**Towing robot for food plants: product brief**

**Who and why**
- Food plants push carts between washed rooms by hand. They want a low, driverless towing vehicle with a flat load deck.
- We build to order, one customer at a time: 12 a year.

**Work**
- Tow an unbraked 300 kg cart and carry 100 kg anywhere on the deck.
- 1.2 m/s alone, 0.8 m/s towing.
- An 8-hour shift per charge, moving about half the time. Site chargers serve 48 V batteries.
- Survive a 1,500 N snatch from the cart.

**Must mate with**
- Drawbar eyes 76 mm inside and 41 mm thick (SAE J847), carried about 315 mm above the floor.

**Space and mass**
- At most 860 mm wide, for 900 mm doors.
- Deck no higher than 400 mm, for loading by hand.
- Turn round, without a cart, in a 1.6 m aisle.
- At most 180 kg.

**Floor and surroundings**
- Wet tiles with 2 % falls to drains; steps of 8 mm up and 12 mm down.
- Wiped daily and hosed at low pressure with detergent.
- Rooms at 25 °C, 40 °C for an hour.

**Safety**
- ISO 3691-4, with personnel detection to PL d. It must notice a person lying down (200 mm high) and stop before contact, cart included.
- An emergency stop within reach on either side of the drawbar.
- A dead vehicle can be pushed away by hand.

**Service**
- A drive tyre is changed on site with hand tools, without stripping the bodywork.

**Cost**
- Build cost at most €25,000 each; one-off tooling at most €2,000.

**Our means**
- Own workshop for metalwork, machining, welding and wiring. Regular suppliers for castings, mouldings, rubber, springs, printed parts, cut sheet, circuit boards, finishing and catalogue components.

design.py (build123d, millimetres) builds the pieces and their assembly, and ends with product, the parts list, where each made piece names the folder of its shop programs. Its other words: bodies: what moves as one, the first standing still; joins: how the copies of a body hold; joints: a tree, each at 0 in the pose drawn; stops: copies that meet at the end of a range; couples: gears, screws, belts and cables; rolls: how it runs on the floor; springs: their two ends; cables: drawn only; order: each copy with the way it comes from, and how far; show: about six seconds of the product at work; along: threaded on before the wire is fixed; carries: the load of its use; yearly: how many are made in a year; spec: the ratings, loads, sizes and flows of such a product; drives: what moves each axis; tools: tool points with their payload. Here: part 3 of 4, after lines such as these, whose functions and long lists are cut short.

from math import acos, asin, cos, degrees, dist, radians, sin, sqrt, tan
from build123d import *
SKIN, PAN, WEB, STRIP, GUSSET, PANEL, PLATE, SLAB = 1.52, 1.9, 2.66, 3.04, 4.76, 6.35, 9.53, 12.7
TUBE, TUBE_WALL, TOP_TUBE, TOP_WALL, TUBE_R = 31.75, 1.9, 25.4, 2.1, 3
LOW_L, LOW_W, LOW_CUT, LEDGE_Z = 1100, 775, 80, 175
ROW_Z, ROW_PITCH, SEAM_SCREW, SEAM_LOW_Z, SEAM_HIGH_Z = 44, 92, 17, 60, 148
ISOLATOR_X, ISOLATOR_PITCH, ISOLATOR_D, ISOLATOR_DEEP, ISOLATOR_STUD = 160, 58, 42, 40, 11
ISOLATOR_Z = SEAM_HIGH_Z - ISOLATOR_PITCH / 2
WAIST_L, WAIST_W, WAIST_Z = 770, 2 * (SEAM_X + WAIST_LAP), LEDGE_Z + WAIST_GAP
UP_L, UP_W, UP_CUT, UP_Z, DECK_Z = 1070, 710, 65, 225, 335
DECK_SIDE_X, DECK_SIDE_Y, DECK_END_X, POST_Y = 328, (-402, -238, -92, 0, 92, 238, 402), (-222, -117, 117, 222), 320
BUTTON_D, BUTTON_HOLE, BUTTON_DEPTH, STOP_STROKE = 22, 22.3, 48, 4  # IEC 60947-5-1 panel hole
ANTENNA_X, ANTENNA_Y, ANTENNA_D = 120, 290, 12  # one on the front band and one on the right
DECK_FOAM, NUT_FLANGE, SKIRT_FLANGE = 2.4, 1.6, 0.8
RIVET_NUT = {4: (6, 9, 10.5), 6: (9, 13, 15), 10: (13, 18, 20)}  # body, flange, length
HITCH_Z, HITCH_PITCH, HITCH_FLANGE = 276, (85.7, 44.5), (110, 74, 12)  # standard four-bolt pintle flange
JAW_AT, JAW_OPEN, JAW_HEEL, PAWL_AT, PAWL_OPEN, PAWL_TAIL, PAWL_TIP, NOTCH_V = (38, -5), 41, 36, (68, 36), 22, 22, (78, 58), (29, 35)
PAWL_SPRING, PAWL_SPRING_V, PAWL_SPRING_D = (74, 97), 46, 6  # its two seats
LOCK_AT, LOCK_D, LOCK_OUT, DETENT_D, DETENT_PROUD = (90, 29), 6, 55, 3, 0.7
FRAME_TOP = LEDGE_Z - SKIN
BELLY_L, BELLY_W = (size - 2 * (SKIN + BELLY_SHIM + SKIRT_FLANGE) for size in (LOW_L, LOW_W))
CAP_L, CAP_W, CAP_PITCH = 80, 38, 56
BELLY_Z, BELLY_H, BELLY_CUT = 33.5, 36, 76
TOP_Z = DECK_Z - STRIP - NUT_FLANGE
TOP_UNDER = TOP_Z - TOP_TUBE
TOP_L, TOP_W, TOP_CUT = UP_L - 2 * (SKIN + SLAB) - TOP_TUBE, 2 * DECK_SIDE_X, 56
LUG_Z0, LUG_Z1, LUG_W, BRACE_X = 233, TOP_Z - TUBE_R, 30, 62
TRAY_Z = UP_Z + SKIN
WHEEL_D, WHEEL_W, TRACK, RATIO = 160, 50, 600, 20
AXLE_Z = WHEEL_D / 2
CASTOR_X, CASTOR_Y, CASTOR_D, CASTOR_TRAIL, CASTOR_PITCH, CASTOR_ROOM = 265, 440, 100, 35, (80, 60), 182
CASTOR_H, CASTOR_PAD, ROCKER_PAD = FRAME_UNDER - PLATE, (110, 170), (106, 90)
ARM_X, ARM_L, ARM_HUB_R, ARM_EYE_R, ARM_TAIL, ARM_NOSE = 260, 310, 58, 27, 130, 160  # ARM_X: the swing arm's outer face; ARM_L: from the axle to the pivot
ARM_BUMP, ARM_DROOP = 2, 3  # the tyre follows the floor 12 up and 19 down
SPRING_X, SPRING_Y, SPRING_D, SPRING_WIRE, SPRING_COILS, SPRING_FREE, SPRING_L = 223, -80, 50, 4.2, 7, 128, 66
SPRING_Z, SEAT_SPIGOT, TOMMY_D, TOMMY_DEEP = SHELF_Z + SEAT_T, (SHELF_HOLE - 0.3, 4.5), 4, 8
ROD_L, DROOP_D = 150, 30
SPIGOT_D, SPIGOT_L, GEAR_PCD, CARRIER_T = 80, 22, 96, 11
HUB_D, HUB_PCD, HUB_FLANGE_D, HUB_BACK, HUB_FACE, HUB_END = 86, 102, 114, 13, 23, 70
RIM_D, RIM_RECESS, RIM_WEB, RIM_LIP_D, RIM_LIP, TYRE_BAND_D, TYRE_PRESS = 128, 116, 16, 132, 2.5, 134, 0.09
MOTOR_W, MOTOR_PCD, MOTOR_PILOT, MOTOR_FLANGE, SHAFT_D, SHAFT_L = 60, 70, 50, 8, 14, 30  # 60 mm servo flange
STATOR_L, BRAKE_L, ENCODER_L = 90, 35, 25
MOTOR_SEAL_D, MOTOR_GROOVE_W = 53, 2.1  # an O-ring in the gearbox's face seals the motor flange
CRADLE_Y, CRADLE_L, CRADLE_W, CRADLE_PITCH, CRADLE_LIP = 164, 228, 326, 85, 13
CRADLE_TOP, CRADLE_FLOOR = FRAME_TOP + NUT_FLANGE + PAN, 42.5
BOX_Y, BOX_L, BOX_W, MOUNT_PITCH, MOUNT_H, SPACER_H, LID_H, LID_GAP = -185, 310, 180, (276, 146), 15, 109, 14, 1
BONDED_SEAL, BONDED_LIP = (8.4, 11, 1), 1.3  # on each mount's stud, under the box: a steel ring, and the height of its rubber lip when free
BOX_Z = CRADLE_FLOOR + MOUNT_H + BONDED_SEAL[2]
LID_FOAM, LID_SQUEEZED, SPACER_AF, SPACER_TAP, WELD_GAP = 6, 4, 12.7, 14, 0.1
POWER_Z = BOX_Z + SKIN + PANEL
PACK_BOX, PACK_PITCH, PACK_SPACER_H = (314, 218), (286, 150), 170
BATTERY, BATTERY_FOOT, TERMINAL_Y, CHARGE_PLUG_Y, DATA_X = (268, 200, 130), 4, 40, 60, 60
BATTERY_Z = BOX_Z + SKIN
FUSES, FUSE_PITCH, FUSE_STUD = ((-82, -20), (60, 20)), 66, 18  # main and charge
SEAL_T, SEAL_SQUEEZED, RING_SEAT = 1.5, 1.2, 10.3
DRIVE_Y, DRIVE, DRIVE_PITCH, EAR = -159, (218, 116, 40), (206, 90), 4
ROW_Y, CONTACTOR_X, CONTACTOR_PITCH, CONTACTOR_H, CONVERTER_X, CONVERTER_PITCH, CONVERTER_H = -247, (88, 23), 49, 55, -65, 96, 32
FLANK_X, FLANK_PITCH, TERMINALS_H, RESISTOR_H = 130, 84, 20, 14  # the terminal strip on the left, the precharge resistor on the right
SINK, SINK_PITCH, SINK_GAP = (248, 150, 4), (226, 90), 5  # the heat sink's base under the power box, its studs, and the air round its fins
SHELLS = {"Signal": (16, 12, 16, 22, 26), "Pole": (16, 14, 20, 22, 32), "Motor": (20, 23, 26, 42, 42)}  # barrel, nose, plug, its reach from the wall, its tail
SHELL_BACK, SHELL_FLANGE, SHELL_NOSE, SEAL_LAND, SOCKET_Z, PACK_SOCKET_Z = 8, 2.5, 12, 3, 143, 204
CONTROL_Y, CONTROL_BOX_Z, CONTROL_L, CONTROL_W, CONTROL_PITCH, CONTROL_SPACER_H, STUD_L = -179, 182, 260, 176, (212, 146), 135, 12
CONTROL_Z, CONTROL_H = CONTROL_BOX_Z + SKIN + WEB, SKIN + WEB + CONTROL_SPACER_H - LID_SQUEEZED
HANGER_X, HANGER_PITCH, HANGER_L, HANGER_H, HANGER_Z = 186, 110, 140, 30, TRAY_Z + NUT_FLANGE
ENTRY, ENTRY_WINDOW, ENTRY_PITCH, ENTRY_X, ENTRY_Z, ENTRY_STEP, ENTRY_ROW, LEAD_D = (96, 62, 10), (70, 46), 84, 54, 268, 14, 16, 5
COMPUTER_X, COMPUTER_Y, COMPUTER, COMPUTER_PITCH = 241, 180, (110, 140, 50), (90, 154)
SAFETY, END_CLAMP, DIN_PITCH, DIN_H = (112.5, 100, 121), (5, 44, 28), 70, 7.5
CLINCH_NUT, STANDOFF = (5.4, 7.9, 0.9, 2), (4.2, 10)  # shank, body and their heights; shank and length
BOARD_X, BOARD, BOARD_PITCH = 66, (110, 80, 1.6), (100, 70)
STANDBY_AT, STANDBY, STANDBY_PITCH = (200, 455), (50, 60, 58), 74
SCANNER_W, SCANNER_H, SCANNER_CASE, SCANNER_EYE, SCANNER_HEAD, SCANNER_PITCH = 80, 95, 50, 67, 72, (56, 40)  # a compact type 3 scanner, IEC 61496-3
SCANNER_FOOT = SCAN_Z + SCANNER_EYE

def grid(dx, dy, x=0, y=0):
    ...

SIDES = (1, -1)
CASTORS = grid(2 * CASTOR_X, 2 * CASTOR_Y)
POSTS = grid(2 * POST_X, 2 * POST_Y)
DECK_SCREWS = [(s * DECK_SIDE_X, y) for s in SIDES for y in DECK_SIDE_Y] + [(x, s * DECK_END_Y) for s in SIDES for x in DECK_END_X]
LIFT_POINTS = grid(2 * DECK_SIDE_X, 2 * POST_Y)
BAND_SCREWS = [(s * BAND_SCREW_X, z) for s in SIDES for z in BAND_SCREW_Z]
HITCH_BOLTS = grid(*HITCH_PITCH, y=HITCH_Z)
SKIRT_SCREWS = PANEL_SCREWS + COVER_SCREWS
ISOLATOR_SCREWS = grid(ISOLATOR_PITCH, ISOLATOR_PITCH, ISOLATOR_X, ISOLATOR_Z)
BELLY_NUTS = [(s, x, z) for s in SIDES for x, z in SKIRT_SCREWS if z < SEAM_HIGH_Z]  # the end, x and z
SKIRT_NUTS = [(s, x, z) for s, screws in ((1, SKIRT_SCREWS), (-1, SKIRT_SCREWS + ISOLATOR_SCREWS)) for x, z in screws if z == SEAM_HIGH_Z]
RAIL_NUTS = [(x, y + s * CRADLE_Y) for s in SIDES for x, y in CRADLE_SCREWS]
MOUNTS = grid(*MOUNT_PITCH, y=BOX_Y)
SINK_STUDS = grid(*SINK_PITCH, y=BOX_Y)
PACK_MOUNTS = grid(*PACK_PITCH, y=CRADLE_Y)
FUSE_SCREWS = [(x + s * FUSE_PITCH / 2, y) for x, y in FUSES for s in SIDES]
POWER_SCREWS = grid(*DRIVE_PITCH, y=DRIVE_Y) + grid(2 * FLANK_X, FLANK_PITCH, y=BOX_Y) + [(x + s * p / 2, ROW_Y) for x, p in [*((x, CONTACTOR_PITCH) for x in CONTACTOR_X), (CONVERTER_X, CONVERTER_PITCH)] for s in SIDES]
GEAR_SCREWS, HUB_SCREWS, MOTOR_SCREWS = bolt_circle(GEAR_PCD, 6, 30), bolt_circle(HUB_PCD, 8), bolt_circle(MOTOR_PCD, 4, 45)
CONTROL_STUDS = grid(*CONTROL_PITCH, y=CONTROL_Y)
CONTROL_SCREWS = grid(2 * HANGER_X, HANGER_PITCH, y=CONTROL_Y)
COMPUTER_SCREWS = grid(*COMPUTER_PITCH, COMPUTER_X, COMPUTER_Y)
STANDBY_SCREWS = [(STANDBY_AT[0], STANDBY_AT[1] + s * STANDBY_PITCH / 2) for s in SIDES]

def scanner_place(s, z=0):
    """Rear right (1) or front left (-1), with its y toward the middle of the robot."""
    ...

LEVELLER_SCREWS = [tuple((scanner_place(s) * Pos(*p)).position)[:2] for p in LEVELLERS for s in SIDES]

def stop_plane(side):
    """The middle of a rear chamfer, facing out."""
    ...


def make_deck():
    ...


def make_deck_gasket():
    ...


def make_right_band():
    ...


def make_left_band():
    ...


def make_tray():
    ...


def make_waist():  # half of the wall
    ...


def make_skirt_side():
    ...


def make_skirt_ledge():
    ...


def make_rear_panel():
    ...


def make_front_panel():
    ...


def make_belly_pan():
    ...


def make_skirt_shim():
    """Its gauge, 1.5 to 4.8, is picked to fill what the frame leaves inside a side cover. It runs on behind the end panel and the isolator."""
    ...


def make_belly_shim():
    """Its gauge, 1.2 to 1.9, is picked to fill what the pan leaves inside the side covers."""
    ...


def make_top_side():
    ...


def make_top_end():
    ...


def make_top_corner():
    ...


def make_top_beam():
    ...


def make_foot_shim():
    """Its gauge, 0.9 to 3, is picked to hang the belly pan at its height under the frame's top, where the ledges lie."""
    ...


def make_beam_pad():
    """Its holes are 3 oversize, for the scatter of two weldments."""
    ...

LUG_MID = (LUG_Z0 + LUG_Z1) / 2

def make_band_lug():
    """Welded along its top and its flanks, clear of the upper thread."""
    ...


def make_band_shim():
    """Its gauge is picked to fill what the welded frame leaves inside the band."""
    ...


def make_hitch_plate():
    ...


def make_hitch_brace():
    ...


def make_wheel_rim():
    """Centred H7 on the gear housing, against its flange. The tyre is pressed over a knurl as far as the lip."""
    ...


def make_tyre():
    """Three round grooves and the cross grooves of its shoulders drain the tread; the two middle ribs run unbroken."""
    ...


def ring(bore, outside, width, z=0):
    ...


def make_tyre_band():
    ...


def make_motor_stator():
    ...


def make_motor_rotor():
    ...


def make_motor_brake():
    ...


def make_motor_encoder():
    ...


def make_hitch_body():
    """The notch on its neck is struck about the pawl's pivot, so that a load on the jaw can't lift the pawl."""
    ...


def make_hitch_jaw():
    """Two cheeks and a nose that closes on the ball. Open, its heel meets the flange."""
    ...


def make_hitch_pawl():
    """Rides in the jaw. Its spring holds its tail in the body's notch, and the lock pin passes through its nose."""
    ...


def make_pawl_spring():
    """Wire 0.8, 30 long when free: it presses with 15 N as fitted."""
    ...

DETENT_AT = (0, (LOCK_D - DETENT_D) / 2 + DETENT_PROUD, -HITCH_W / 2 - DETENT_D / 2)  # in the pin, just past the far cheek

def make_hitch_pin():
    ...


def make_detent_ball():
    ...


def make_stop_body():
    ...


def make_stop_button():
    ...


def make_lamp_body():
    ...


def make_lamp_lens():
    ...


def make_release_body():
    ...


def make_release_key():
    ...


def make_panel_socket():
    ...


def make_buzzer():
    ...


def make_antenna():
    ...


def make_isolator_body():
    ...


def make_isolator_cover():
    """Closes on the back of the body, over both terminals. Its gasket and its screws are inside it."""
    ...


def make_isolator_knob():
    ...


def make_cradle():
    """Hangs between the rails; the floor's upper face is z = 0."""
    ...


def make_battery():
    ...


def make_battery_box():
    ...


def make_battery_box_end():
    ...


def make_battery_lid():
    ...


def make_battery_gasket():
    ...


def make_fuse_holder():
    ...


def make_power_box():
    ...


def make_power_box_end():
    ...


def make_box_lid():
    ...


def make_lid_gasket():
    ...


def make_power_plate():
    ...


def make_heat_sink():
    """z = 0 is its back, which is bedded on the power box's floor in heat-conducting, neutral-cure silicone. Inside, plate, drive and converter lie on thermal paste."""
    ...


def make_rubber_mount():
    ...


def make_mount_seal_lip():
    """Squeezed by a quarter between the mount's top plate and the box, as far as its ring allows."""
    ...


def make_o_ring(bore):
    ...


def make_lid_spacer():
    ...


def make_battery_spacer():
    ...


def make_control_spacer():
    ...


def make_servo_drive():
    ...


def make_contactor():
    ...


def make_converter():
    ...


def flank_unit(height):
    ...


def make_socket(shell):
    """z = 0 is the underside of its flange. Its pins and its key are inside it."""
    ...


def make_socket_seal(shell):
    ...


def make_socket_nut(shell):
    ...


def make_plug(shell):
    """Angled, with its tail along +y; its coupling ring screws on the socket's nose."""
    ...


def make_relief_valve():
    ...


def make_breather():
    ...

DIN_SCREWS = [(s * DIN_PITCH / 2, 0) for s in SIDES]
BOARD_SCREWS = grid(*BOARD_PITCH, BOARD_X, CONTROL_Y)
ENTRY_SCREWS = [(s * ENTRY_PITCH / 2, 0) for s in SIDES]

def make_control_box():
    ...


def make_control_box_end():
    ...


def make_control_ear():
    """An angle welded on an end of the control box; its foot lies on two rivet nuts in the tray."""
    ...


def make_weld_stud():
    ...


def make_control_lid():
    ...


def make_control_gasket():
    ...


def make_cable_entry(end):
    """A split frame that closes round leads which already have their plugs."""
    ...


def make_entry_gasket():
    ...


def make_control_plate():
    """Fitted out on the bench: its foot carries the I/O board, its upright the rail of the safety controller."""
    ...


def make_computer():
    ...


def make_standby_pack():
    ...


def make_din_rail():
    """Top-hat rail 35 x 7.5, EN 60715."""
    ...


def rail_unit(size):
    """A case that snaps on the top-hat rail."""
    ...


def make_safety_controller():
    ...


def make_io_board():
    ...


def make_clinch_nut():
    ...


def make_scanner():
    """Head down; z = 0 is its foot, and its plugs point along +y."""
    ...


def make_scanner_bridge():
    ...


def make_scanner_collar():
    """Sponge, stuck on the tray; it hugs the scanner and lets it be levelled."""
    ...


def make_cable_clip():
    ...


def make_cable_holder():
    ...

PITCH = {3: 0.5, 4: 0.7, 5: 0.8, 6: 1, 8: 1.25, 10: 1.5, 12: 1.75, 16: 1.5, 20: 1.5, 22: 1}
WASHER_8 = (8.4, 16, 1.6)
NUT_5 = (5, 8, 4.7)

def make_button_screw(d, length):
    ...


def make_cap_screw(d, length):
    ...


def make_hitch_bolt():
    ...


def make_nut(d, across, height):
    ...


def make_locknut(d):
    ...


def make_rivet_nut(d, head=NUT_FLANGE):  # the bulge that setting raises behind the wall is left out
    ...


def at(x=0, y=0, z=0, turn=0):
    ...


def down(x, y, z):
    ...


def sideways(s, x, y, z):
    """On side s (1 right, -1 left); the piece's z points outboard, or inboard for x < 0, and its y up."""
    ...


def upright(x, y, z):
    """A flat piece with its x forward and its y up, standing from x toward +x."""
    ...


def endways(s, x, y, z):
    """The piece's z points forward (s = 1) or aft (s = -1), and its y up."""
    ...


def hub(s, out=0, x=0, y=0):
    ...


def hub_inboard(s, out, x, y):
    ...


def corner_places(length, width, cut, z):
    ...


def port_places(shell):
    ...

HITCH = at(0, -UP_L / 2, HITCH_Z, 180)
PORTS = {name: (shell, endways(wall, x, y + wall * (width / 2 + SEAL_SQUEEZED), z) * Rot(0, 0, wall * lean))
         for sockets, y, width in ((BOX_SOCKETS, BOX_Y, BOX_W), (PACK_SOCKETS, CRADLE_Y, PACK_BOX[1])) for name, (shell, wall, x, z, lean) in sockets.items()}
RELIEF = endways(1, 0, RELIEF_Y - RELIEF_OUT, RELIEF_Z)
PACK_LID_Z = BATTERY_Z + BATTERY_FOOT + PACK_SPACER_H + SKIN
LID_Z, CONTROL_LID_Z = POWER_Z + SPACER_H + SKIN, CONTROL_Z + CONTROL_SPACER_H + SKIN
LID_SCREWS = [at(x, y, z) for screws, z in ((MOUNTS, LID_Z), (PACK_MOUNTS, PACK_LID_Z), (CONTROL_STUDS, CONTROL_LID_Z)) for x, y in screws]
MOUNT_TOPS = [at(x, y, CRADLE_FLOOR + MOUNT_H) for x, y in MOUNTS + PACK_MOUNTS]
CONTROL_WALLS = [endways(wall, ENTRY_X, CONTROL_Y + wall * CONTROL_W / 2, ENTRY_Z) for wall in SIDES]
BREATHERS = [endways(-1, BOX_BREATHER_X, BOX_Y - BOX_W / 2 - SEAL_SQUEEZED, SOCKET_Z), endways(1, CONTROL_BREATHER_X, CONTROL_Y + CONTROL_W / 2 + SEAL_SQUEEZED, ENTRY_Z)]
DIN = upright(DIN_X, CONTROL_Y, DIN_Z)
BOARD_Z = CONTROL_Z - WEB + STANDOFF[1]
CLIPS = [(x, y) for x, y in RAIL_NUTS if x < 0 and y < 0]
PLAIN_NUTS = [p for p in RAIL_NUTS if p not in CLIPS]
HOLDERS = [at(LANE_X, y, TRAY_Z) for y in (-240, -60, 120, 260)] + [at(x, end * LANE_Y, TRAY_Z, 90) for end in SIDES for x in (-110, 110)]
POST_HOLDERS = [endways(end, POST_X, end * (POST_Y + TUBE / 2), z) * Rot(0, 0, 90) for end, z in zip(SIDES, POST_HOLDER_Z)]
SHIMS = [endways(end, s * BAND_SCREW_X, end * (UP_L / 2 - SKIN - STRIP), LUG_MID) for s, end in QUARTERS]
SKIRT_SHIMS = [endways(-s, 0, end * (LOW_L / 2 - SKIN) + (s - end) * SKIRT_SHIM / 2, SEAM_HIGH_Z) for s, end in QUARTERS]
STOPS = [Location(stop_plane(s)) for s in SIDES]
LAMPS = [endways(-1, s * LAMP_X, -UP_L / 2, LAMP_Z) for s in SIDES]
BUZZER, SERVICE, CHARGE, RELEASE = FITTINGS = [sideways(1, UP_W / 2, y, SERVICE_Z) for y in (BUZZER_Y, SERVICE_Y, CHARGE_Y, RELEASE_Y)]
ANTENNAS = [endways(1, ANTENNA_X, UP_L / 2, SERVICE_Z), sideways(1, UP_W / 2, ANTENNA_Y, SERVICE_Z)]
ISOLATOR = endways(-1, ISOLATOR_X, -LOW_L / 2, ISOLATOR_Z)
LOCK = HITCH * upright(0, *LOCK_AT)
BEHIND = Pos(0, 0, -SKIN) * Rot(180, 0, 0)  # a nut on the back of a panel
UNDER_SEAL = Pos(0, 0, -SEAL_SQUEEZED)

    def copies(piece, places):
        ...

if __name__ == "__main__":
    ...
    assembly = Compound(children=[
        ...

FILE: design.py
        *copies(make_cap_screw(6, 20), [hub_inboard(s, -PLATE, *p) for p in GEAR_SCREWS for s in SIDES]),  # Gearbox screw
        *copies(make_o_ring(MOTOR_SEAL_D), [hub(s, SEAL_SQUEEZED / 2 - SPIGOT_L) for s in SIDES]),  # Motor seal
        *copies(make_motor_stator(), [hub(s, -SPIGOT_L) for s in SIDES]),  # Motor stator
        *copies(make_motor_rotor(), [hub(s, -SPIGOT_L) for s in SIDES]),  # Motor rotor
        *copies(ring(15, 35, 11, -13), [hub(s, -SPIGOT_L) for s in SIDES]),  # Motor front bearing
        *copies(ring(10, 30, 9, -87), [hub(s, -SPIGOT_L) for s in SIDES]),  # Motor rear bearing
        *copies(make_motor_brake(), [hub(s, -SPIGOT_L) for s in SIDES]),  # Motor brake
        *copies(make_motor_encoder(), [hub(s, -SPIGOT_L) for s in SIDES]),  # Motor encoder
        *copies(make_cap_screw(5, 16), [hub_inboard(s, -SPIGOT_L - MOTOR_FLANGE, *p) for p in MOTOR_SCREWS for s in SIDES]),  # Motor screw
        *copies(make_wheel_rim(), [hub(s) for s in SIDES]),  # Wheel rim
        *copies(make_tyre_band(), [hub(s) for s in SIDES]),  # Tyre band
        *copies(make_tyre(), [hub(s) for s in SIDES]),  # Tyre
        *copies(make_cap_screw(6, 25), [hub(s, HUB_FACE + RIM_WEB, *p) for p in HUB_SCREWS for s in SIDES]),  # Rim screw
        # battery and power box
        *copies(make_cradle(), [at(0, s * CRADLE_Y, CRADLE_FLOOR) for s in SIDES]),  # Cradle
        at(0, CRADLE_Y, BOX_Z) * make_battery_box(),  # Battery box-1
        *copies(make_battery_box_end(), [sideways(s, PACK_BOX[0] / 2 - SKIN, CRADLE_Y, BOX_Z) for s in SIDES]),  # Battery box end
        at(0, CRADLE_Y, BATTERY_Z) * make_battery(),  # Battery-1
        *copies(make_battery_spacer(), [at(x, y, BATTERY_Z + BATTERY_FOOT) for x, y in PACK_MOUNTS]),  # Battery spacer
        at(FUSES[0][0], CRADLE_Y + FUSES[0][1], BATTERY_Z + BATTERY[2]) * make_fuse_holder(),  # Main fuse-1
        at(FUSES[1][0], CRADLE_Y + FUSES[1][1], BATTERY_Z + BATTERY[2]) * make_fuse_holder(),  # Charge fuse-1
        RELIEF * make_relief_valve(),  # Relief valve-1
        RELIEF * UNDER_SEAL * make_socket_seal("Motor"),  # Valve seal-1
        RELIEF * UNDER_SEAL * BEHIND * make_socket_nut("Motor"),  # Valve nut-1
        *copies(make_button_screw(4, 8), [at(x, CRADLE_Y + y, BATTERY_Z + BATTERY[2] + 3) for x, y in FUSE_SCREWS]),  # Fuse screw
        at(0, CRADLE_Y, PACK_LID_Z - SKIN - LID_FOAM) * make_battery_gasket(),  # Battery gasket-1
        down(0, CRADLE_Y, PACK_LID_Z) * make_battery_lid(),  # Battery lid-1
        *copies(make_cable_clip(), [at(x, y, CRADLE_TOP, 180) for x, y in CLIPS]),  # Cable clip
        *copies(make_button_screw(6, 20), [at(*p, z) for ps, z in ((PLAIN_NUTS, CRADLE_TOP), (CLIPS, CRADLE_TOP + 2)) for p in ps]),  # Cradle screw
        *copies(make_rubber_mount(), [at(x, y, CRADLE_FLOOR) for x, y in MOUNTS + PACK_MOUNTS]),  # Rubber mount
        *copies(make_button_screw(6, 8), [down(x, y, CRADLE_FLOOR - PAN) for x, y in MOUNTS + PACK_MOUNTS]),  # Mount screw
        *copies(ring(*BONDED_SEAL), MOUNT_TOPS),  # Mount seal ring
        *copies(make_mount_seal_lip(), MOUNT_TOPS),  # Mount seal lip
        at(0, BOX_Y, BOX_Z) * make_power_box(),  # Power box-1
        *copies(make_power_box_end(), [sideways(s, BOX_L / 2 - SKIN, BOX_Y, BOX_Z) for s in SIDES]),  # Power box end
        *copies(make_weld_stud(), [at(x, y, BOX_Z) for x, y in SINK_STUDS]),  # Sink stud
        down(0, BOX_Y, BOX_Z) * make_heat_sink(),  # Heat sink-1
        *copies(make_locknut(6), [down(x, y, BOX_Z - SINK[2]) for x, y in SINK_STUDS]),  # Sink nut
        at(0, BOX_Y, BOX_Z + SKIN) * make_power_plate(),  # Power plate-1
        *copies(make_lid_spacer(), [at(x, y, POWER_Z) for x, y in MOUNTS]),  # Lid spacer

        at(0, DRIVE_Y, POWER_Z) * make_servo_drive(),  # Servo drive-1
        *copies(make_contactor(), [at(x, ROW_Y, POWER_Z) for x in CONTACTOR_X]),  # Contactor
        at(CONVERTER_X, ROW_Y, POWER_Z) * make_converter(),  # Converter-1
        at(-FLANK_X, BOX_Y, POWER_Z) * flank_unit(TERMINALS_H),  # Terminal strip-1
        at(FLANK_X, BOX_Y, POWER_Z) * flank_unit(RESISTOR_H),  # Precharge resistor-1
        *copies(make_cap_screw(4, 10), [at(x, y, POWER_Z + EAR) for x, y in POWER_SCREWS]),  # Power screw
        *copies(make_socket("Signal"), port_places("Signal")),  # Signal socket
        *copies(make_socket_seal("Signal"), [place * UNDER_SEAL for place in port_places("Signal")]),  # Signal socket seal
        *copies(make_socket_nut("Signal"), [place * UNDER_SEAL * BEHIND for place in port_places("Signal")]),  # Signal socket nut
        *copies(make_plug("Signal"), port_places("Signal")),  # Signal plug
        *copies(make_socket("Pole"), port_places("Pole")),  # Pole socket
        *copies(make_socket_seal("Pole"), [place * UNDER_SEAL for place in port_places("Pole")]),  # Pole socket seal
        *copies(make_socket_nut("Pole"), [place * UNDER_SEAL * BEHIND for place in port_places("Pole")]),  # Pole socket nut
        *copies(make_plug("Pole"), port_places("Pole")),  # Pole plug
        *copies(make_socket("Motor"), port_places("Motor")),  # Motor socket
        *copies(make_socket_seal("Motor"), [place * UNDER_SEAL for place in port_places("Motor")]),  # Motor socket seal
        *copies(make_socket_nut("Motor"), [place * UNDER_SEAL * BEHIND for place in port_places("Motor")]),  # Motor socket nut
        *copies(make_plug("Motor"), port_places("Motor")),  # Motor plug
        *copies(make_breather(), BREATHERS),  # Breather
        *copies(make_socket_seal("Signal"), [place * UNDER_SEAL for place in BREATHERS]),  # Breather seal
        *copies(make_socket_nut("Signal"), [place * UNDER_SEAL * BEHIND for place in BREATHERS]),  # Breather nut
        at(0, BOX_Y, LID_Z - SKIN - LID_FOAM) * make_lid_gasket(),  # Lid gasket-1
        down(0, BOX_Y, LID_Z) * make_box_lid(),  # Box lid-1
        *copies(make_o_ring(6), [place * Pos(0, 0, -SKIN - SEAL_SQUEEZED / 2) for place in LID_SCREWS]),  # Lid screw seal
        *copies(make_button_screw(6, 12), LID_SCREWS),  # Lid screw
        # lower skin
        at() * make_belly_pan(),  # Belly pan-1
        *copies(make_rivet_nut(4, SKIRT_FLANGE), [endways(s, x, s * BELLY_L / 2, z) for s, x, z in BELLY_NUTS]),  # Belly nut
        *copies(make_foot_shim(), [at(x, y, BELLY_Z + PAN) for x, y in POSTS]),  # Foot shim
        *copies(make_button_screw(6, 12), [down(x, y, BELLY_Z) for x, y in POSTS]),  # Belly screw
        *copies(make_skirt_side(), [at(turn=90 - 90 * s) for s in SIDES]),  # Skirt side
        *copies(make_skirt_ledge(), [at(z=FRAME_TOP, turn=90 - 90 * s) for s in SIDES]),  # Skirt ledge
        *copies(make_skirt_shim(), SKIRT_SHIMS),  # Skirt shim
        *copies(make_belly_shim(), [endways(s, 0, s * (BELLY_L / 2 + SKIRT_FLANGE), ROW_Z) for s in SIDES]),  # Belly shim
        at() * make_rear_panel(),  # Rear panel-1
        at(turn=180) * make_front_panel(),  # Front panel-1
        *copies(make_button_screw(4, 16), [endways(s, x, s * LOW_L / 2, z) for s in SIDES for x, z in SKIRT_SCREWS]),  # Skirt screw
        ISOLATOR * make_isolator_body(),  # Isolator body-1
        ISOLATOR * make_isolator_knob(),  # Isolator knob-1
        *copies(make_button_screw(4, 25), [endways(-1, x, -LOW_L / 2 - 8, z) for x, z in ISOLATOR_SCREWS if z > ISOLATOR_Z]),  # Isolator frame screw
        *copies(make_button_screw(4, 16), [endways(-1, x, -LOW_L / 2 - 8, z) for x, z in ISOLATOR_SCREWS if z < ISOLATOR_Z]),  # Isolator screw
        ISOLATOR * make_isolator_cover(),  # Isolator cover-1
        *copies(make_locknut(4), [endways(1, x, SKIN - LOW_L / 2, z) for x, z in ISOLATOR_SCREWS if z < ISOLATOR_Z]),  # Isolator nut
        # upper tub and its fittings
        at(z=UP_Z) * make_tray(),  # Tray-1
        at() * make_right_band(),  # Right band-1
        at() * make_left_band(),  # Left band-1
        at(z=WAIST_Z) * make_waist(),  # Front waist-1
        at(z=WAIST_Z, turn=180) * make_waist(),  # Rear waist-1
        *copies(make_stop_body(), STOPS),  # Stop body
        *copies(make_stop_button(), STOPS),  # Stop button
        *copies(make_lamp_body(), LAMPS),  # Lamp body
        *copies(make_lamp_lens(), LAMPS),  # Lamp lens
        BUZZER * make_buzzer(),  # Buzzer-1
        SERVICE * make_panel_socket(),  # Service socket-1
        CHARGE * make_panel_socket(),  # Charge socket-1
        RELEASE * make_release_body(),  # Release switch-1
        RELEASE * make_release_key(),  # Release key-1
        *copies(make_nut(BUTTON_D, 25, 3), [place * BEHIND for place in STOPS + LAMPS + FITTINGS]),  # Panel nut
        *copies(make_antenna(), ANTENNAS),  # Antenna
        *copies(make_nut(ANTENNA_D, 18, 6), [place * BEHIND for place in ANTENNAS]),  # Antenna nut
        *copies(make_button_screw(5, 50), [down(x, y, UP_Z) for x, y in LEVELLER_SCREWS]),  # Levelling screw
        *copies(make_nut(*NUT_5), [at(x, y, z) for z in (TRAY_Z, SCANNER_FOOT - NUT_5[2]) for x, y in LEVELLER_SCREWS]),  # Levelling nut
        *copies(make_scanner_collar(), [scanner_place(s, TRAY_Z) for s in SIDES]),  # Scanner collar
        *copies(make_scanner_bridge(), [scanner_place(s, SCANNER_FOOT) for s in SIDES]),  # Scanner bridge
        *copies(make_scanner(), [scanner_place(s, SCANNER_FOOT) for s in SIDES]),  # Scanner
        *copies(make_button_screw(4, 8), [scanner_place(s, SCANNER_FOOT + STRIP) * Pos(*p) for p in grid(*SCANNER_PITCH) for s in SIDES]),  # Scanner screw
        *copies(make_locknut(5), [at(x, y, SCANNER_FOOT + STRIP) for x, y in LEVELLER_SCREWS]),  # Bridge nut
        at(COMPUTER_X, COMPUTER_Y, TRAY_Z) * make_computer(),  # Computer-1
        at(*STANDBY_AT, TRAY_Z) * make_standby_pack(),  # Standby pack-1
        *copies(make_button_screw(4, 12), [down(x, y, UP_Z) for x, y in COMPUTER_SCREWS + STANDBY_SCREWS]),  # Computer screw
        *copies(make_locknut(4), [at(x, y, TRAY_Z + EAR) for x, y in COMPUTER_SCREWS + STANDBY_SCREWS]),  # Computer nut
        *copies(make_cable_holder(), HOLDERS + POST_HOLDERS),  # Cable holder
        # control box
        at(0, CONTROL_Y, CONTROL_BOX_Z) * make_control_box(),  # Control box-1
        *copies(make_control_box_end(), [sideways(s, CONTROL_L / 2 - SKIN, CONTROL_Y, CONTROL_BOX_Z) for s in SIDES]),  # Control box end
        *copies(make_control_ear(), [at(0, CONTROL_Y, HANGER_Z, 90 - 90 * s) for s in SIDES]),  # Control ear
        *copies(make_weld_stud(), [down(x, y, CONTROL_BOX_Z + SKIN) for x, y in CONTROL_STUDS]),  # Control stud
        *copies(make_entry_gasket(), CONTROL_WALLS),  # Entry gasket
        CONTROL_WALLS[0] * Pos(0, 0, SEAL_SQUEEZED) * make_cable_entry(1),  # Front entry-1
        CONTROL_WALLS[1] * Pos(0, 0, SEAL_SQUEEZED) * make_cable_entry(-1),  # Rear entry-1
        *copies(make_button_screw(4, 20), [place * Pos(*p, SEAL_SQUEEZED + ENTRY[2]) for p in ENTRY_SCREWS for place in CONTROL_WALLS]),  # Entry screw
        *copies(make_locknut(4), [place * Pos(*p) * BEHIND for p in ENTRY_SCREWS for place in CONTROL_WALLS]),  # Entry nut
        at(0, CONTROL_Y, CONTROL_BOX_Z + SKIN) * make_control_plate(),  # Control plate-1
        *copies(make_control_spacer(), [at(x, y, CONTROL_Z) for x, y in CONTROL_STUDS]),  # Control spacer
        *copies(make_rivet_nut(6), [at(x, y, TRAY_Z) for x, y in CONTROL_SCREWS]),  # Control nut
        *copies(make_button_screw(6, 20), [at(x, y, HANGER_Z + WEB) for x, y in CONTROL_SCREWS]),  # Control screw
        DIN * make_din_rail(),  # DIN rail-1
        *copies(make_clinch_nut(), [DIN * down(*p, -WEB) for p in DIN_SCREWS]),  # DIN nut
        *copies(make_button_screw(4, 6), [DIN * at(*p, 1) for p in DIN_SCREWS]),  # DIN screw
        DIN * make_safety_controller(),  # Safety controller-1
        *copies(rail_unit(END_CLAMP), [DIN * at(s * (SAFETY[0] + END_CLAMP[0]) / 2) for s in SIDES]),  # End clamp
        *copies(ring(3, *STANDOFF), [at(x, y, CONTROL_Z - WEB) for x, y in BOARD_SCREWS]),  # Board spacer
        at(BOARD_X, CONTROL_Y, BOARD_Z) * make_io_board(),  # IO board-1
        *copies(make_button_screw(3, 6), [at(x, y, BOARD_Z + BOARD[2]) for x, y in BOARD_SCREWS]),  # Board screw
        at(0, CONTROL_Y, CONTROL_LID_Z - SKIN - LID_FOAM) * make_control_gasket(),  # Control gasket-1
        down(0, CONTROL_Y, CONTROL_LID_Z) * make_control_lid(),  # Control lid-1
        # upper frame, hitch and deck
        *copies(make_top_side(), [at(s * TOP_W / 2, 0, TOP_Z - TOP_TUBE / 2, -90 * s) for s in SIDES]),  # Top side
        *copies(make_top_end(), [at(0, s * TOP_L / 2, TOP_Z - TOP_TUBE / 2, 90 - 90 * s) for s in SIDES]),  # Top end
        *copies(make_top_corner(), corner_places(TOP_L, TOP_W, TOP_CUT, TOP_Z - TOP_TUBE / 2)),  # Top corner
        *copies(make_top_beam(), [at(0, y, TOP_Z - TOP_TUBE / 2) for y in (POST_Y, -POST_Y, 0)]),  # Top beam
        *copies(make_beam_pad(), [at(x, y, TOP_UNDER - GUSSET) for x, y in POSTS]),  # Beam pad
        *copies(make_band_lug(), [place * Pos(0, 0, -PLATE) for place in SHIMS]),  # Band lug
        *copies(make_band_shim(), SHIMS),  # Band shim
        endways(-1, 0, -(TOP_L + TOP_TUBE) / 2, LUG_MID) * make_hitch_plate(),  # Hitch plate-1
        *copies(make_hitch_brace(), [upright(s * BRACE_X - GUSSET / 2, -(TOP_L + TOP_TUBE) / 2, TOP_UNDER) for s in SIDES]),  # Hitch brace
        *copies(make_rivet_nut(6), [at(x, y, TOP_Z) for x, y in DECK_SCREWS]),  # Deck nut
        *copies(make_rivet_nut(10), [at(x, y, TOP_Z) for x, y in LIFT_POINTS]),  # Lifting nut
        *copies(ring(*WASHER_8), [endways(s, x, s * UP_L / 2, z) for s in SIDES for x, z in BAND_SCREWS]),  # Band washer
        *copies(make_button_screw(8, 14), [endways(s, x, s * (UP_L / 2 + WASHER_8[2]), z) for s in SIDES for x, z in BAND_SCREWS]),  # Band screw
        *copies(ring(*WASHER_8), [at(x, y + s * CAP_PITCH / 2, TOP_UNDER) for x, y in POSTS for s in SIDES]),  # Post washer
        *copies(make_cap_screw(8, 16), [at(x, y + s * CAP_PITCH / 2, TOP_UNDER + WASHER_8[2]) for x, y in POSTS for s in SIDES]),  # Post screw
        HITCH * make_hitch_body(),  # Hitch body-1
        HITCH * make_hitch_jaw(),  # Hitch jaw-1
        HITCH * make_hitch_pawl(),  # Hitch pawl-1
        HITCH * endways(1, 0, PAWL_SPRING[0], PAWL_SPRING_V) * make_pawl_spring(),  # Pawl spring-1
        LOCK * make_hitch_pin(),  # Hitch pin-1
        LOCK * Pos(*DETENT_AT) * make_detent_ball(),  # Detent ball-1
        *copies(ring(13, 24, 2.5), [endways(-1, x, -UP_L / 2 - HITCH_FLANGE[2], z) for x, z in HITCH_BOLTS]),  # Hitch washer
        *copies(make_hitch_bolt(), [endways(-1, x, -UP_L / 2 - HITCH_FLANGE[2] - 2.5, z) for x, z in HITCH_BOLTS]),  # Hitch bolt
        at(z=TOP_Z) * make_deck_gasket(),  # Deck gasket-1
        at(z=DECK_Z - STRIP) * make_deck(),  # Deck-1
        *copies(make_button_screw(6, 20), [at(x, y, DECK_Z) for x, y in DECK_SCREWS]),  # Deck screw
        *copies(make_button_screw(10, 20), [at(x, y, DECK_Z) for x, y in LIFT_POINTS]),  # Lifting screw
    ])


# ---------------------------------------------------------------- product data
def each(name, count, first=1):
    return [f"{name}-{k}" for k in range(first, first + count)]


def on_side(k, *names):
    """The copies on the right (k = 1) or left (k = 2); a name with a count has that many a side."""
    return [f"{name}-{k + 2 * i}" for name, count in (n if isinstance(n, tuple) else (n, 1) for n in names) for i in range(count)]


def made(name, material="stainless steel 304", finish="stainless steel", **more):
    return {name: {"folder": name.lower().replace(" ", "_"), "material": material, "finish": finish, **more}}


def bought(name, what, finish="stainless steel", grams=None, material=None, **more):
    return {name: {"bought": what, "finish": finish, **({"grams": grams} if grams else {}), **({"material": material} if material else {}), **more}}


def thread(male, d, z0, z1, x=0, y=0, pitch=None):
    return {"male": male, "d": d, "pitch": pitch or PITCH[d], "from": [x, y, z0], "to": [x, y, z1]}


def put(names, way=(0, 0, 1), travel=60):
    return {"put": [names] if isinstance(names, str) else names, "from": list(way), "travel": travel}


def at_ports(sockets, wall, part):
    """The sockets, their seals, nuts or plugs on a box's front (1) or rear (-1) wall."""
    return [f"{shell} {part}-{[other for other in PORTS if PORTS[other][0] == shell].index(name) + 1}" for name, (shell, side, *place) in sockets.items() if side == wall]


def socket_steps(sockets):
    return [put(at_ports(sockets, wall, part), (0, way * wall, 0), travel) for wall in SIDES for part, way, travel in (("socket seal", 1, 10), ("socket", 1, 30), ("socket nut", -1, 10))]


def lid_steps(gasket, cover, first):
    return [put(each("Lid screw seal", 4, first)), put(gasket), put(cover), put(each("Lid screw", 4, first))]


def mount_steps(first):
    return [put(each("Rubber mount", 4, first)), put(each("Mount screw", 4, first), DOWN), *(put([f"Mount seal ring-{k}", f"Mount seal lip-{k}"]) for k in range(first, first + 4))]


def breather_steps(k, wall):
    return [put(f"Breather seal-{k}", (0, wall, 0), 10), put(f"Breather-{k}", (0, wall, 0), 30), put(f"Breather nut-{k}", (0, -wall, 0), 10)]


def hitch_point(u, v):
    return [0, -UP_L / 2 - u, HITCH_Z + v]


def station(point, way, body="frame"):
    return [body, [round(v, 2) for v in point], [round(v, 3) for v in way]]


def cable(d, finish, *corners, start=()):
    """A cable on the frame from corner to corner, with bends of more than three diameters."""
    points, through = [Vector(c) for c in corners], list(start)
    ways = [(b - a).normalized() for a, b in zip(points, points[1:])]
    stations = [(points[0], ways[0])]
    for corner, before, after in zip(points[1:], ways, ways[1:]):
        lead = 3.2 * d * tan(radians(before.get_angle(after)) / 2)
        stations += [(corner - before * lead, before), (corner + after * lead, after)]
    for point, way in stations + [(points[-1], ways[-1])]:
        if not through or dist(through[-1][1], tuple(point)) > 0.5:
            through.append(station(point, way))
    return {"d": d, "finish": finish, "through": through}


UP, DOWN, FORE, AFT = (0, 0, 1), (0, 0, -1), (0, 1, 0), (0, -1, 0)
HANDS = ((1, 1, "right"), (2, -1, "left"))  # copy number, side, name
POLISHED, STEEL, DARK = "polished stainless steel", "stainless steel 304", "black plastic"
MOTOR = "servo motor 48 V 400 W 1.27 N m 3000 rpm IP65, 60 mm flange, with 24 V 2 N m brake and safety-rated sin/cos encoder"
GEARBOX = "planetary hub gearbox 20:1, two stages, 64 N m peak, IP65, epoxy coated, with two 6811 bearings and lip seal"
TYRE = "press-on tyre 160 x 50 x 128, 70 Shore A rubber with a grooved wet-floor tread, bonded to a stainless band, 200 kg"
BONDED = "self-centring bonded sealing washer M6, 11 x 1, stainless ring with EPDM lip"
CASTOR = "stainless swivel castor 100 mm, 150 kg, sealed ball races"
PINTLE = "pintle hook with 50 mm ball, forged stainless, with sprung pawl and ball-lock pin"
STOP = "emergency stop switch 22 mm, 24 V, two NC contacts, latching, IP67"
LAMP = "green LED lamp push button 22 mm, 24 V 20 mA, IP67"
ISOLATE = "rotary battery isolator switch 60 V 200 A, IP66, with detent, and a gasketed terminal cover with two cable glands"
KEY_SWITCH = "key switch 22 mm, 24 V 3 A, one make and one break contact, IP67, with detent"
STUD = f"flangeless stainless weld stud M6 x {STUD_L}"
BARREL = [thread(True, BUTTON_D, 0, -12)]

PIECES = {}
for name in ("Deck", "Right band", "Left band", "Skirt side", "Skirt ledge", "Rear panel", "Front panel"):
    PIECES |= made(name, finish=POLISHED)
for name in ("Tray", "Belly pan", "Base side", "Front end", "Rear end", "Base corner", "Castor beam", "Rail", "Outrigger", "Pivot beam", "Post", "Post cap", "Post foot",
             "Castor pad", "Pivot pad", "Clevis plate", "Pivot lug", "Swing arm", "Castor arm", "Rocker pad", "Pivot boss", "Spring shelf", "Pivot pin", "Keeper", "Spring cup", "Spring",
             "Wheel rim", "Cradle", "Battery box", "Battery box end", "Battery lid", "Power box", "Power box end", "Box lid", "Control box", "Control box end", "Control lid",
             "Control ear", "Band shim", "Skirt shim", "Belly shim", "Foot shim", "Scanner bridge", "Top side", "Top end", "Top corner", "Top beam", "Beam pad", "Band lug", "Hitch plate", "Hitch brace"):
    PIECES |= made(name)
for name in ("Deck gasket", "Lid gasket", "Battery gasket", "Control gasket", "Scanner collar"):
    PIECES |= made(name, "foam", "black rubber")  # closed-cell EPDM sponge
for name, grade in (("Power plate", "6061-T6"), ("Control plate", "5052-H32")):
    PIECES |= made(name, f"aluminium {grade}", "aluminium")
for name, size in {
    "Castor screw": "ISO4762 M8x12", "Keeper screw": "ISO4762 M5x12", "Gearbox screw": "ISO4762 M6x20", "Motor screw": "ISO4762 M5x16", "Rim screw": "ISO4762 M6x25",
    "Power screw": "ISO4762 M4x10", "Clevis screw": "ISO4762 M8x20", "Post screw": "ISO4762 M8x16", "Fuse screw": "ISO7380 M4x8", "DIN screw": "ISO7380 M4x6",
    "Cradle screw": "ISO7380 M6x20", "Mount screw": "ISO7380 M6x8", "Lid screw": "ISO7380 M6x12", "Belly screw": "ISO7380 M6x12", "Skirt screw": "ISO7380 M4x16",
    "Isolator screw": "ISO7380 M4x16", "Isolator frame screw": "ISO7380 M4x25", "Scanner screw": "ISO7380 M4x8", "Board screw": "ISO7380 M3x6", "Band screw": "ISO7380 M8x14", "Deck screw": "ISO7380 M6x20",
    "Lifting screw": "ISO7380 M10x20", "Hitch bolt": "ISO4017 M12x30", "Hitch washer": "ISO7089 M12", "Band washer": "ISO7089 M8", "Post washer": "ISO7089 M8", "Jam nut": "ISO4035 M10",
    "Computer screw": "ISO7380 M4x12", "Entry screw": "ISO7380 M4x20", "Levelling screw": "ISO7380 M5x50", "Control screw": "ISO7380 M6x20", "Clevis washer": "ISO7089 M8",
    "Antenna nut": "ISO4035 M12", "Isolator nut": "ISO10511 M4", "Computer nut": "ISO10511 M4", "Entry nut": "ISO10511 M4", "Bridge nut": "ISO7040 M5", "Levelling nut": "ISO4032 M5",
    "Spring rod": f"ROD M10x{ROD_L}", "Board spacer": f"STANDOFF M3x{STANDOFF[1]}", "DIN nut": "CLINCH M4", "Sink nut": "ISO7040 M6",
}.items():
    PIECES |= bought(name, size, material=STEEL)
for name, d, head in (("Rail nut", 6, NUT_FLANGE), ("Deck nut", 6, NUT_FLANGE), ("Control nut", 6, NUT_FLANGE), ("Lifting nut", 10, NUT_FLANGE), ("Skirt nut", 4, SKIRT_FLANGE), ("Belly nut", 4, SKIRT_FLANGE)):
    PIECES |= bought(name, f"stainless rivet nut M{d}, flat head", material=STEEL, threads=[thread(False, d, head, -RIVET_NUT[d][2])])
for name, h in (("Lid spacer", SPACER_H), ("Battery spacer", PACK_SPACER_H), ("Control spacer", CONTROL_SPACER_H)):
    PIECES |= made(name, threads=[thread(False, 6, 0, SPACER_TAP), thread(False, 6, h, h - SPACER_TAP)])
for shell, rating, grams in (("Signal", "M12, 12 ways or fewer, 1.5 to 12 A by its coding", 15), ("Pole", "M16, one pole, 70 A", 35), ("Motor", "M23, 4 x 30 A and 4 signal contacts", 50)):
    barrel_d, nose_d = SHELLS[shell][:2]
    PIECES |= bought(f"{shell} socket", f"keyed panel socket {rating}, IP67", grams=grams, threads=[thread(True, barrel_d, 0, -SHELL_BACK), thread(True, nose_d, SHELL_NOSE, 4, pitch=1)])
    PIECES |= bought(f"{shell} plug", f"keyed angled plug {rating}, IP67, with coupling ring", DARK, grams, threads=[thread(False, nose_d, 5, SHELL_NOSE, pitch=1)])
    PIECES |= bought(f"{shell} socket seal", f"flat sealing washer {barrel_d} x {barrel_d + 2 * SEAL_LAND} x 1.5", "black rubber", material="rubber EPDM")
    PIECES |= bought(f"{shell} socket nut", f"locknut M{barrel_d}x1.5", material=STEEL, threads=[thread(False, barrel_d, 0, 5)])
PIECES |= {
    **made("Front waist", folder="waist"),
    **made("Rear waist", folder="waist"),
    **made("Spring seat", "acetal (POM)", "white plastic"),
    **made("Spring bracket", threads=[thread(False, 10, 0, PLATE)]),
    **made("IO board", "FR4", "green"),
    **made("Droop stop", threads=[thread(False, 10, 0, PLATE)]),
    **bought("Bush", "flanged polymer plain bearing 20 x 23 x 21.5, bore E10 once pressed in", "dark grey plastic", material="acetal (POM)"),
    **bought("Bump buffer", "rubber buffer 25 x 15, 70 Shore A, with M6 stud", "black rubber", 15, "rubber NR", threads=[thread(True, 6, 0, 9)]),
    **bought("Tyre", TYRE, "dark grey rubber", 360, "rubber NBR"),
    **bought("Tyre band", TYRE, material=STEEL),
    **bought("Castor plate", CASTOR, grams=430, material=STEEL),
    **bought("Castor fork", CASTOR, grams=520, material=STEEL),
    **bought("Castor wheel", CASTOR, "grey plastic", 250, "PA6"),
    **bought("Gear carrier", GEARBOX, "grey paint", 1900, threads=[*(thread(False, 6, 0, CARRIER_T, *p) for p in GEAR_SCREWS), *(thread(False, 5, -SPIGOT_L, 12 - SPIGOT_L, *p) for p in MOTOR_SCREWS)]),
    **bought("Gear housing", GEARBOX, "grey paint", 1350, threads=[thread(False, 6, HUB_FACE, HUB_BACK, *p) for p in HUB_SCREWS]),
    **bought("Sun shaft", GEARBOX, "steel", 180),
    **bought("Wheel bearing inner ring", GEARBOX, "steel", 37),
    **bought("Wheel bearing outer ring", GEARBOX, "steel", 46),
    **bought("Wheel seal", GEARBOX, "black rubber", 15, "rubber FKM"),
    **bought("Motor seal", f"O-ring {MOTOR_SEAL_D} x {SEAL_T}", "black rubber", material="rubber FKM"),
    **bought("Motor stator", MOTOR, "black paint", 950),
    **bought("Motor rotor", MOTOR, "steel", 380),
    **bought("Motor front bearing", MOTOR, "steel", 45),
    **bought("Motor rear bearing", MOTOR, "steel", 30),
    **bought("Motor brake", MOTOR, "dark grey paint", 480),
    **bought("Motor encoder", MOTOR, DARK, 110),
    **bought("Battery", "LiFePO4 battery pack 51.2 V 30 Ah (1536 Wh), 80 A peak, with protection board, thermistor, CAN and a charge relay closed by the charger's pilot", "dark blue paint", 13000,
             threads=[thread(False, 4, BATTERY[2], BATTERY[2] - 8, *p) for p in FUSE_SCREWS]),
    **bought("Main fuse", "bolt-down fuse 60 A 70 V in its holder", DARK, 70),
    **bought("Charge fuse", "bolt-down fuse 20 A 70 V in its holder", DARK, 70),
    **bought("Relief valve", "battery relief valve M20x1.5, opens at 0.05 bar, with breathing membrane and spout, IP67", grams=110, threads=[thread(True, 20, 0, -SHELL_BACK)]),
    **bought("Valve seal", "flat sealing washer 20 x 26 x 1.5", "black rubber", material="rubber EPDM"),
    **bought("Valve nut", "locknut M20x1.5", material=STEEL, threads=[thread(False, 20, 0, 5)]),
    **bought("Cable clip", "nylon P-clip for 8 mm cable", DARK, material="PA6"),
    **bought("Cable holder", "self-adhesive nylon cable holder 34 x 19", "white plastic", material="PA6"),
    **bought("Rubber mount", "rubber-metal mount 20 x 15, M6 male and female", "black rubber", 16, threads=[thread(False, 6, 0, 8), thread(True, 6, MOUNT_H, MOUNT_H + 18)]),
    **bought("Mount seal ring", BONDED, material=STEEL),
    **bought("Mount seal lip", BONDED, "black rubber", material="rubber EPDM"),
    **bought("Control stud", STUD, material=STEEL, threads=[thread(True, 6, 0, -STUD_L)]),
    **bought("Sink stud", STUD, material=STEEL, threads=[thread(True, 6, 0, -STUD_L)]),
    **bought("Heat sink", "extruded flanged heat sink 248 x 150 x 25, black epoxy coated", "black paint", material="aluminium 6063-T6"),
    **bought("Breather", "pressure-equalising vent M16x1.5 with ePTFE membrane, IP68", grams=20, threads=[thread(True, 16, 0, -SHELL_BACK)]),
    **bought("Breather seal", "flat sealing washer 16 x 22 x 1.5", "black rubber", material="rubber EPDM"),
    **bought("Breather nut", "locknut M16x1.5", material=STEEL, threads=[thread(False, 16, 0, 5)]),
    **bought("Servo drive", "two-channel servo drive 18 to 70 V, 2 x 35 A peak, with a 24 V keep-alive input for its logic and encoders, CAN, safe torque off, encoder outputs, and two brake outputs with their own supply and a forced-release input", "black paint", 1100),
    **bought("Contactor", "DC contactor 100 A with 24 V coil, mirror contact and auxiliary make contact", DARK, 190),
    **bought("Converter", "DC-DC converter 36 to 72 V in, 24 V 150 W out, with input fuse and current limit", "aluminium", 260),
    **bought("Terminal strip", "terminal strip, 12 ways, 2.5 mm2, 20 A", "grey plastic", 60),
    **bought("Precharge resistor", "aluminium-cased resistor 47 ohm 60 W", "aluminium", 70),
    **bought("Isolator cover", ISOLATE, DARK, 60),
    **bought("End clamp", "snap-on end clamp for 35 mm rail", "grey plastic", material="PA6"),
    **bought("Front entry", "split cable entry frame 96 x 62 with 5 grommets, IP66", DARK, 60, "PA6"),
    **bought("Rear entry", "split cable entry frame 96 x 62 with 8 grommets, IP66", DARK, 60, "PA6"),
    **bought("Entry gasket", "flat gasket for a cable entry frame 96 x 62", "black rubber", material="rubber EPDM"),
    **bought("Lid screw seal", "O-ring 6 x 1.5", "black rubber", material="rubber EPDM"),
    **bought("Panel nut", "panel nut M22x1", material=STEEL, threads=[thread(False, BUTTON_D, 0, 3)]),
    **bought("Isolator body", ISOLATE, DARK, 190),
    **bought("Isolator knob", ISOLATE, DARK, 30),
    **bought("Charge socket", "flush charge socket 60 V 20 A with pilot contact, keyed, M22, IP67, with sealing cap", DARK, 30, threads=BARREL),
    **bought("Release switch", KEY_SWITCH, DARK, 45, threads=BARREL),
    **bought("Release key", KEY_SWITCH, grams=10),
    **bought("Standby pack", "NiMH standby pack 24 V 0.8 Ah with trickle charger, thermistor and 2 A fuse, IP65", DARK, 330),
    **bought("Service socket", "RJ45 panel socket M22, IP67, with sealing cap", DARK, 25, threads=BARREL),
    **bought("Buzzer", "panel buzzer 22 mm, 24 V 20 mA, 85 dB, IP65", DARK, 25, threads=BARREL),
    **bought("Stop body", STOP, "#e8a818 plastic", 45, threads=BARREL),
    **bought("Stop button", STOP, "#d01c28 plastic", 12),
    **bought("Lamp body", LAMP, DARK, 30, threads=BARREL),
    **bought("Lamp lens", LAMP, "#30f080 plastic", 5),
    **bought("Antenna", "Wi-Fi puck antenna 2.4 and 5 GHz, IP67, M12 stud", DARK, 35, threads=[thread(True, ANTENNA_D, 0, -14)]),

    **bought("Scanner", "safety laser scanner, type 3, PL d, 270 degrees, 5 m protective range, switched field sets, 80 x 80 x 95, 24 V 6 W, IP65", DARK, 800, threads=[thread(False, 4, 0, -7, *p) for p in grid(*SCANNER_PITCH)]),
    **bought("Computer", "fanless computer 24 V 25 W, IP67, with M12 sockets, Wi-Fi, two CAN ports and inertial sensor", "dark grey paint", 1100),
    **bought("DIN rail", "top-hat rail 35 x 7.5, 125 long", "zinc steel", material="galvanised steel DX51D"),
    **bought("Safety controller", "modular safety controller 24 V 12 W, PL e, 16 safe inputs, 8 safe outputs, two sin/cos speed monitors, Ethernet", "yellow plastic", 750),
    **bought("Hitch body", PINTLE, POLISHED, material=STEEL),
    **bought("Hitch jaw", PINTLE, POLISHED, material=STEEL),
    **bought("Hitch pawl", PINTLE, POLISHED, material=STEEL),
    **bought("Pawl spring", PINTLE, grams=2, material=STEEL),
    **bought("Hitch pin", PINTLE, POLISHED, material=STEEL),
    **bought("Detent ball", PINTLE, POLISHED, material=STEEL),
}

BODIES = {"frame": ["Base side-1"], "jaw": ["Hitch jaw-1"], "pawl": ["Hitch pawl-1"], "hitch pin": ["Hitch pin-1"], "detent": ["Detent ball-1"],
          "isolator knob": ["Isolator knob-1"], "release key": ["Release key-1"]}
JOINTS = [
    {"name": "jaw", "type": "hinge", "on": "frame", "moves": "jaw", "at": hitch_point(*JAW_AT), "axis": [-1, 0, 0], "range": [0, JAW_OPEN],
     "after": {"pawl": PAWL_OPEN, "hitch pin": LOCK_OUT, "detent": DETENT_PROUD}, "holds_by": ["Hitch pawl-1", "Hitch body-1"]},
    {"name": "pawl", "type": "hinge", "on": "jaw", "moves": "pawl", "at": hitch_point(*PAWL_AT), "axis": [1, 0, 0], "range": [0, PAWL_OPEN], "after": {"hitch pin": LOCK_OUT, "detent": DETENT_PROUD}},
    {"name": "hitch pin", "type": "slide", "on": "jaw", "moves": "hitch pin", "at": hitch_point(*LOCK_AT), "axis": [-1, 0, 0], "range": [0, LOCK_OUT], "comes_out": True,
     "after": {"detent": DETENT_PROUD}, "holds_by": ["Detent ball-1", "Hitch jaw-1"]},
    {"name": "detent", "type": "slide", "on": "hitch pin", "moves": "detent", "at": list((LOCK * Pos(*DETENT_AT)).position), "axis": [0, 0, -1], "range": [0, DETENT_PROUD],
     "holds_by": ["Hitch pin-1", "Detent ball-1"]},  # its spring lies inside the pin
    {"name": "isolator", "type": "hinge", "on": "frame", "moves": "isolator knob", "at": [ISOLATOR_X, -LOW_L / 2, ISOLATOR_Z], "axis": [0, -1, 0], "range": [0, 90],
     "holds_by": ["Isolator body-1", "Isolator knob-1"]},  # on at 0, off at 90
    {"name": "brake release", "type": "hinge", "on": "frame", "moves": "release key", "at": list(RELEASE.position), "axis": [-1, 0, 0], "range": [0, 90],
     "holds_by": ["Release switch-1", "Release key-1"]},  # drive at 0, push by hand at 90
]
STOPS_AT = [{"joint": "jaw", "at": a, "between": ["Hitch jaw-1", "Hitch body-1"]} for a in (0, JAW_OPEN)]
STOPS_AT += [{"joint": "pawl", "at": a, "between": ["Hitch pawl-1", other]} for a, other in ((0, "Hitch body-1"), (PAWL_OPEN, "Hitch jaw-1"))]
SPRINGS = [{"copy": "Pawl spring-1", "from": ["pawl", hitch_point(PAWL_SPRING[0], PAWL_SPRING_V)], "to": ["jaw", hitch_point(PAWL_SPRING[1], PAWL_SPRING_V)]}]
COUPLES, DRIVES, WHEELS = [], [], []
for k, s, hand in HANDS:
    arm, wheel, rotor, stop, axle = f"{hand} arm", f"{hand} wheel", f"{hand} rotor", f"{hand} stop", [s * TRACK / 2, 0, AXLE_Z]
    BODIES[arm] = on_side(k, "Swing arm", "Castor arm", "Rocker pad", "Pivot boss", "Spring shelf", "Spring seat", ("Bush", 2), "Gear carrier", ("Wheel bearing inner ring", 2), ("Gearbox screw", 6),
                          "Motor seal", "Motor stator", "Motor front bearing", "Motor rear bearing", "Motor brake", "Motor encoder", ("Motor screw", 4))
    BODIES[arm] += [f"Castor plate-{2 * k - 1}", *each("Castor screw", 4, 8 * k - 7)]
    BODIES[wheel] = on_side(k, "Gear housing", ("Wheel bearing outer ring", 2), "Wheel seal", "Wheel rim", "Tyre band", "Tyre", ("Rim screw", 8))
    BODIES[rotor] = on_side(k, "Motor rotor", "Sun shaft")
    BODIES[stop] = [f"Stop button-{k}"]
    JOINTS += [
        # The rocker leaves 0 only on an uneven floor: one of its two wheels goes down as the other goes up.
        {"name": arm, "type": "hinge", "on": "frame", "moves": arm, "at": [s * ARM_X, ARM_L, AXLE_Z], "axis": [-1, 0, 0], "range": [-ARM_DROOP, ARM_BUMP]},
        {"name": wheel, "type": "hinge", "on": arm, "moves": wheel, "at": axle, "axis": [-1, 0, 0]},
        {"name": rotor, "type": "hinge", "on": arm, "moves": rotor, "at": [s * (ARM_X - SPIGOT_L - STATOR_L / 2), 0, AXLE_Z], "axis": [-1, 0, 0]},
        {"name": stop, "type": "slide", "on": "frame", "moves": stop, "at": list(stop_plane(s).origin), "axis": list(-stop_plane(s).z_dir), "range": [0, STOP_STROKE],
         "holds_by": [f"Stop body-{k}", f"Stop button-{k}"]}]
    STOPS_AT += [{"joint": arm, "at": ARM_BUMP, "between": on_side(k, "Swing arm", "Bump buffer")}, {"joint": arm, "at": -ARM_DROOP, "between": on_side(k, "Spring shelf", "Droop stop")}]
    COUPLES.append({"follows": rotor, "drive": wheel, "ratio": -RATIO, "between": on_side(k, "Sun shaft", "Gear housing"), "unit": True})
    DRIVES.append({"joint": wheel, "by": on_side(k, "Motor stator", "Motor rotor"), "rated": 22.9, "peak": 64, "speed": 859, "brake": True})  # 1.27 N m x 20 x 0.9; 1.2 m/s
    SPRINGS.append({"copy": f"Spring-{k}", "from": ["frame", [s * SPRING_X, SPRING_Y, SPRING_Z + SPRING_L]], "to": [arm, [s * SPRING_X, SPRING_Y, SPRING_Z]]})
    WHEELS.append([wheel, f"Tyre-{k}"])
CORNERS = ("front right", "rear right", "front left", "rear left")
for k, (corner, (x, y)) in enumerate(zip(CORNERS, CASTORS), 1):
    swivel, roller = f"{corner} swivel", f"{corner} castor"
    BODIES |= {swivel: [f"Castor fork-{k}"], roller: [f"Castor wheel-{k}"]}
    JOINTS += [{"name": swivel, "type": "hinge", "on": f"{corner.split()[1]} arm" if y > 0 else "frame", "moves": swivel, "at": [x, y, CASTOR_H - 15], "axis": [0, 0, 1]},
               {"name": roller, "type": "hinge", "on": swivel, "moves": roller, "at": [x, y - CASTOR_TRAIL, CASTOR_D / 2], "axis": [-1, 0, 0]}]
    WHEELS.append([roller, f"Castor wheel-{k}"])

# All welds but the studs' (capacitor discharge) are TIG, pickled and passivated; those on the skin are ground flush and polished.
# Screws without a lock nut are set in medium-strength, food-grade threadlocker, which also seals the threads that pass through the deck.
WELDS = [("Right band-1", "Left band-1"), ("Front waist-1", "Rear waist-1"), ("Hitch plate-1", "Top end-2"),
         *(("Tray-1", f"{name}-1") for name in ("Right band", "Left band", "Front waist", "Rear waist"))]
for k in range(1, 5):
    side, end = (k + 1) // 2, 2 - k % 2
    WELDS += [(f"Base corner-{k}", f"Base side-{k}"), (f"Base corner-{k}", ("Front end-1", "Rear end-1")[end - 1]), (f"Rail-{side}", ("Front end-1", "Castor beam-1")[end - 1]),
              (f"Outrigger-{k}", f"Rail-{side}"), (f"Outrigger-{k}", f"Base side-{k}"), (f"Post-{k}", f"Rail-{side}"), (f"Post cap-{k}", f"Post-{k}"), (f"Post foot-{k}", f"Post-{k}"),
              (f"Top corner-{k}", f"Top side-{side}"), (f"Top corner-{k}", f"Top end-{end}"), (f"Beam pad-{k}", f"Top beam-{end}"), (f"Band lug-{k}", f"Top end-{end}"), (f"Control stud-{k}", "Control box-1"),
              (f"Sink stud-{k}", "Power box-1")]
for k in (1, 2):
    WELDS += [("Castor beam-1", f"Base side-{2 * k}"), (f"Castor pad-{k}", "Castor beam-1"), (f"Castor pad-{k}", "Rear end-1"), on_side(k, "Control ear", "Control box end"),
              on_side(k, "Pivot beam", "Rail"), (f"Pivot beam-{k}", f"Base side-{2 * k - 1}"), on_side(k, "Pivot pad", "Pivot beam"), on_side(k, "Spring bracket", "Rail"), (f"Spring bracket-{k}", f"Outrigger-{2 * k}"),
              *((lug, f"Clevis plate-{k}") for lug in on_side(k, ("Pivot lug", 2))), *(on_side(k, name, "Swing arm") for name in ("Spring shelf", "Castor arm")),
              *(on_side(k, name, "Castor arm") for name in ("Pivot boss", "Rocker pad")), *((beam, f"Top side-{k}") for beam in each("Top beam", 3)),
              (f"Hitch brace-{k}", "Hitch plate-1"), (f"Hitch brace-{k}", "Top beam-2"), on_side(k, "Skirt ledge", "Skirt side"), *((f"{box} box end-{k}", f"{box} box-1") for box in ("Battery", "Power", "Control"))]
JOINS = [[*pair, "weld"] for pair in WELDS]
JOINS += [[f"Rail nut-{k}", f"Rail-{1 if x > 0 else 2}", "crimp"] for k, (x, y) in enumerate(RAIL_NUTS, 1)]
JOINS += [[f"Deck nut-{k}", f"Top side-{1 if x > 0 else 2}" if abs(x) == DECK_SIDE_X else f"Top end-{1 if y > 0 else 2}", "crimp"] for k, (x, y) in enumerate(DECK_SCREWS, 1)]
JOINS += [[f"Lifting nut-{k}", f"Top side-{1 if x > 0 else 2}", "crimp"] for k, (x, y) in enumerate(LIFT_POINTS, 1)]
JOINS += [[f"Skirt nut-{k}", "Front end-1" if s > 0 else "Rear end-1", "crimp"] for k, (s, x, z) in enumerate(SKIRT_NUTS, 1)]
JOINS += [[nut, "Belly pan-1", "crimp"] for nut in each("Belly nut", len(BELLY_NUTS))] + [[nut, "Tray-1", "crimp"] for nut in each("Control nut", 4)]
JOINS += [[clinched, "Control plate-1", "press"] for clinched in each("DIN nut", 2) + each("Board spacer", 4)]
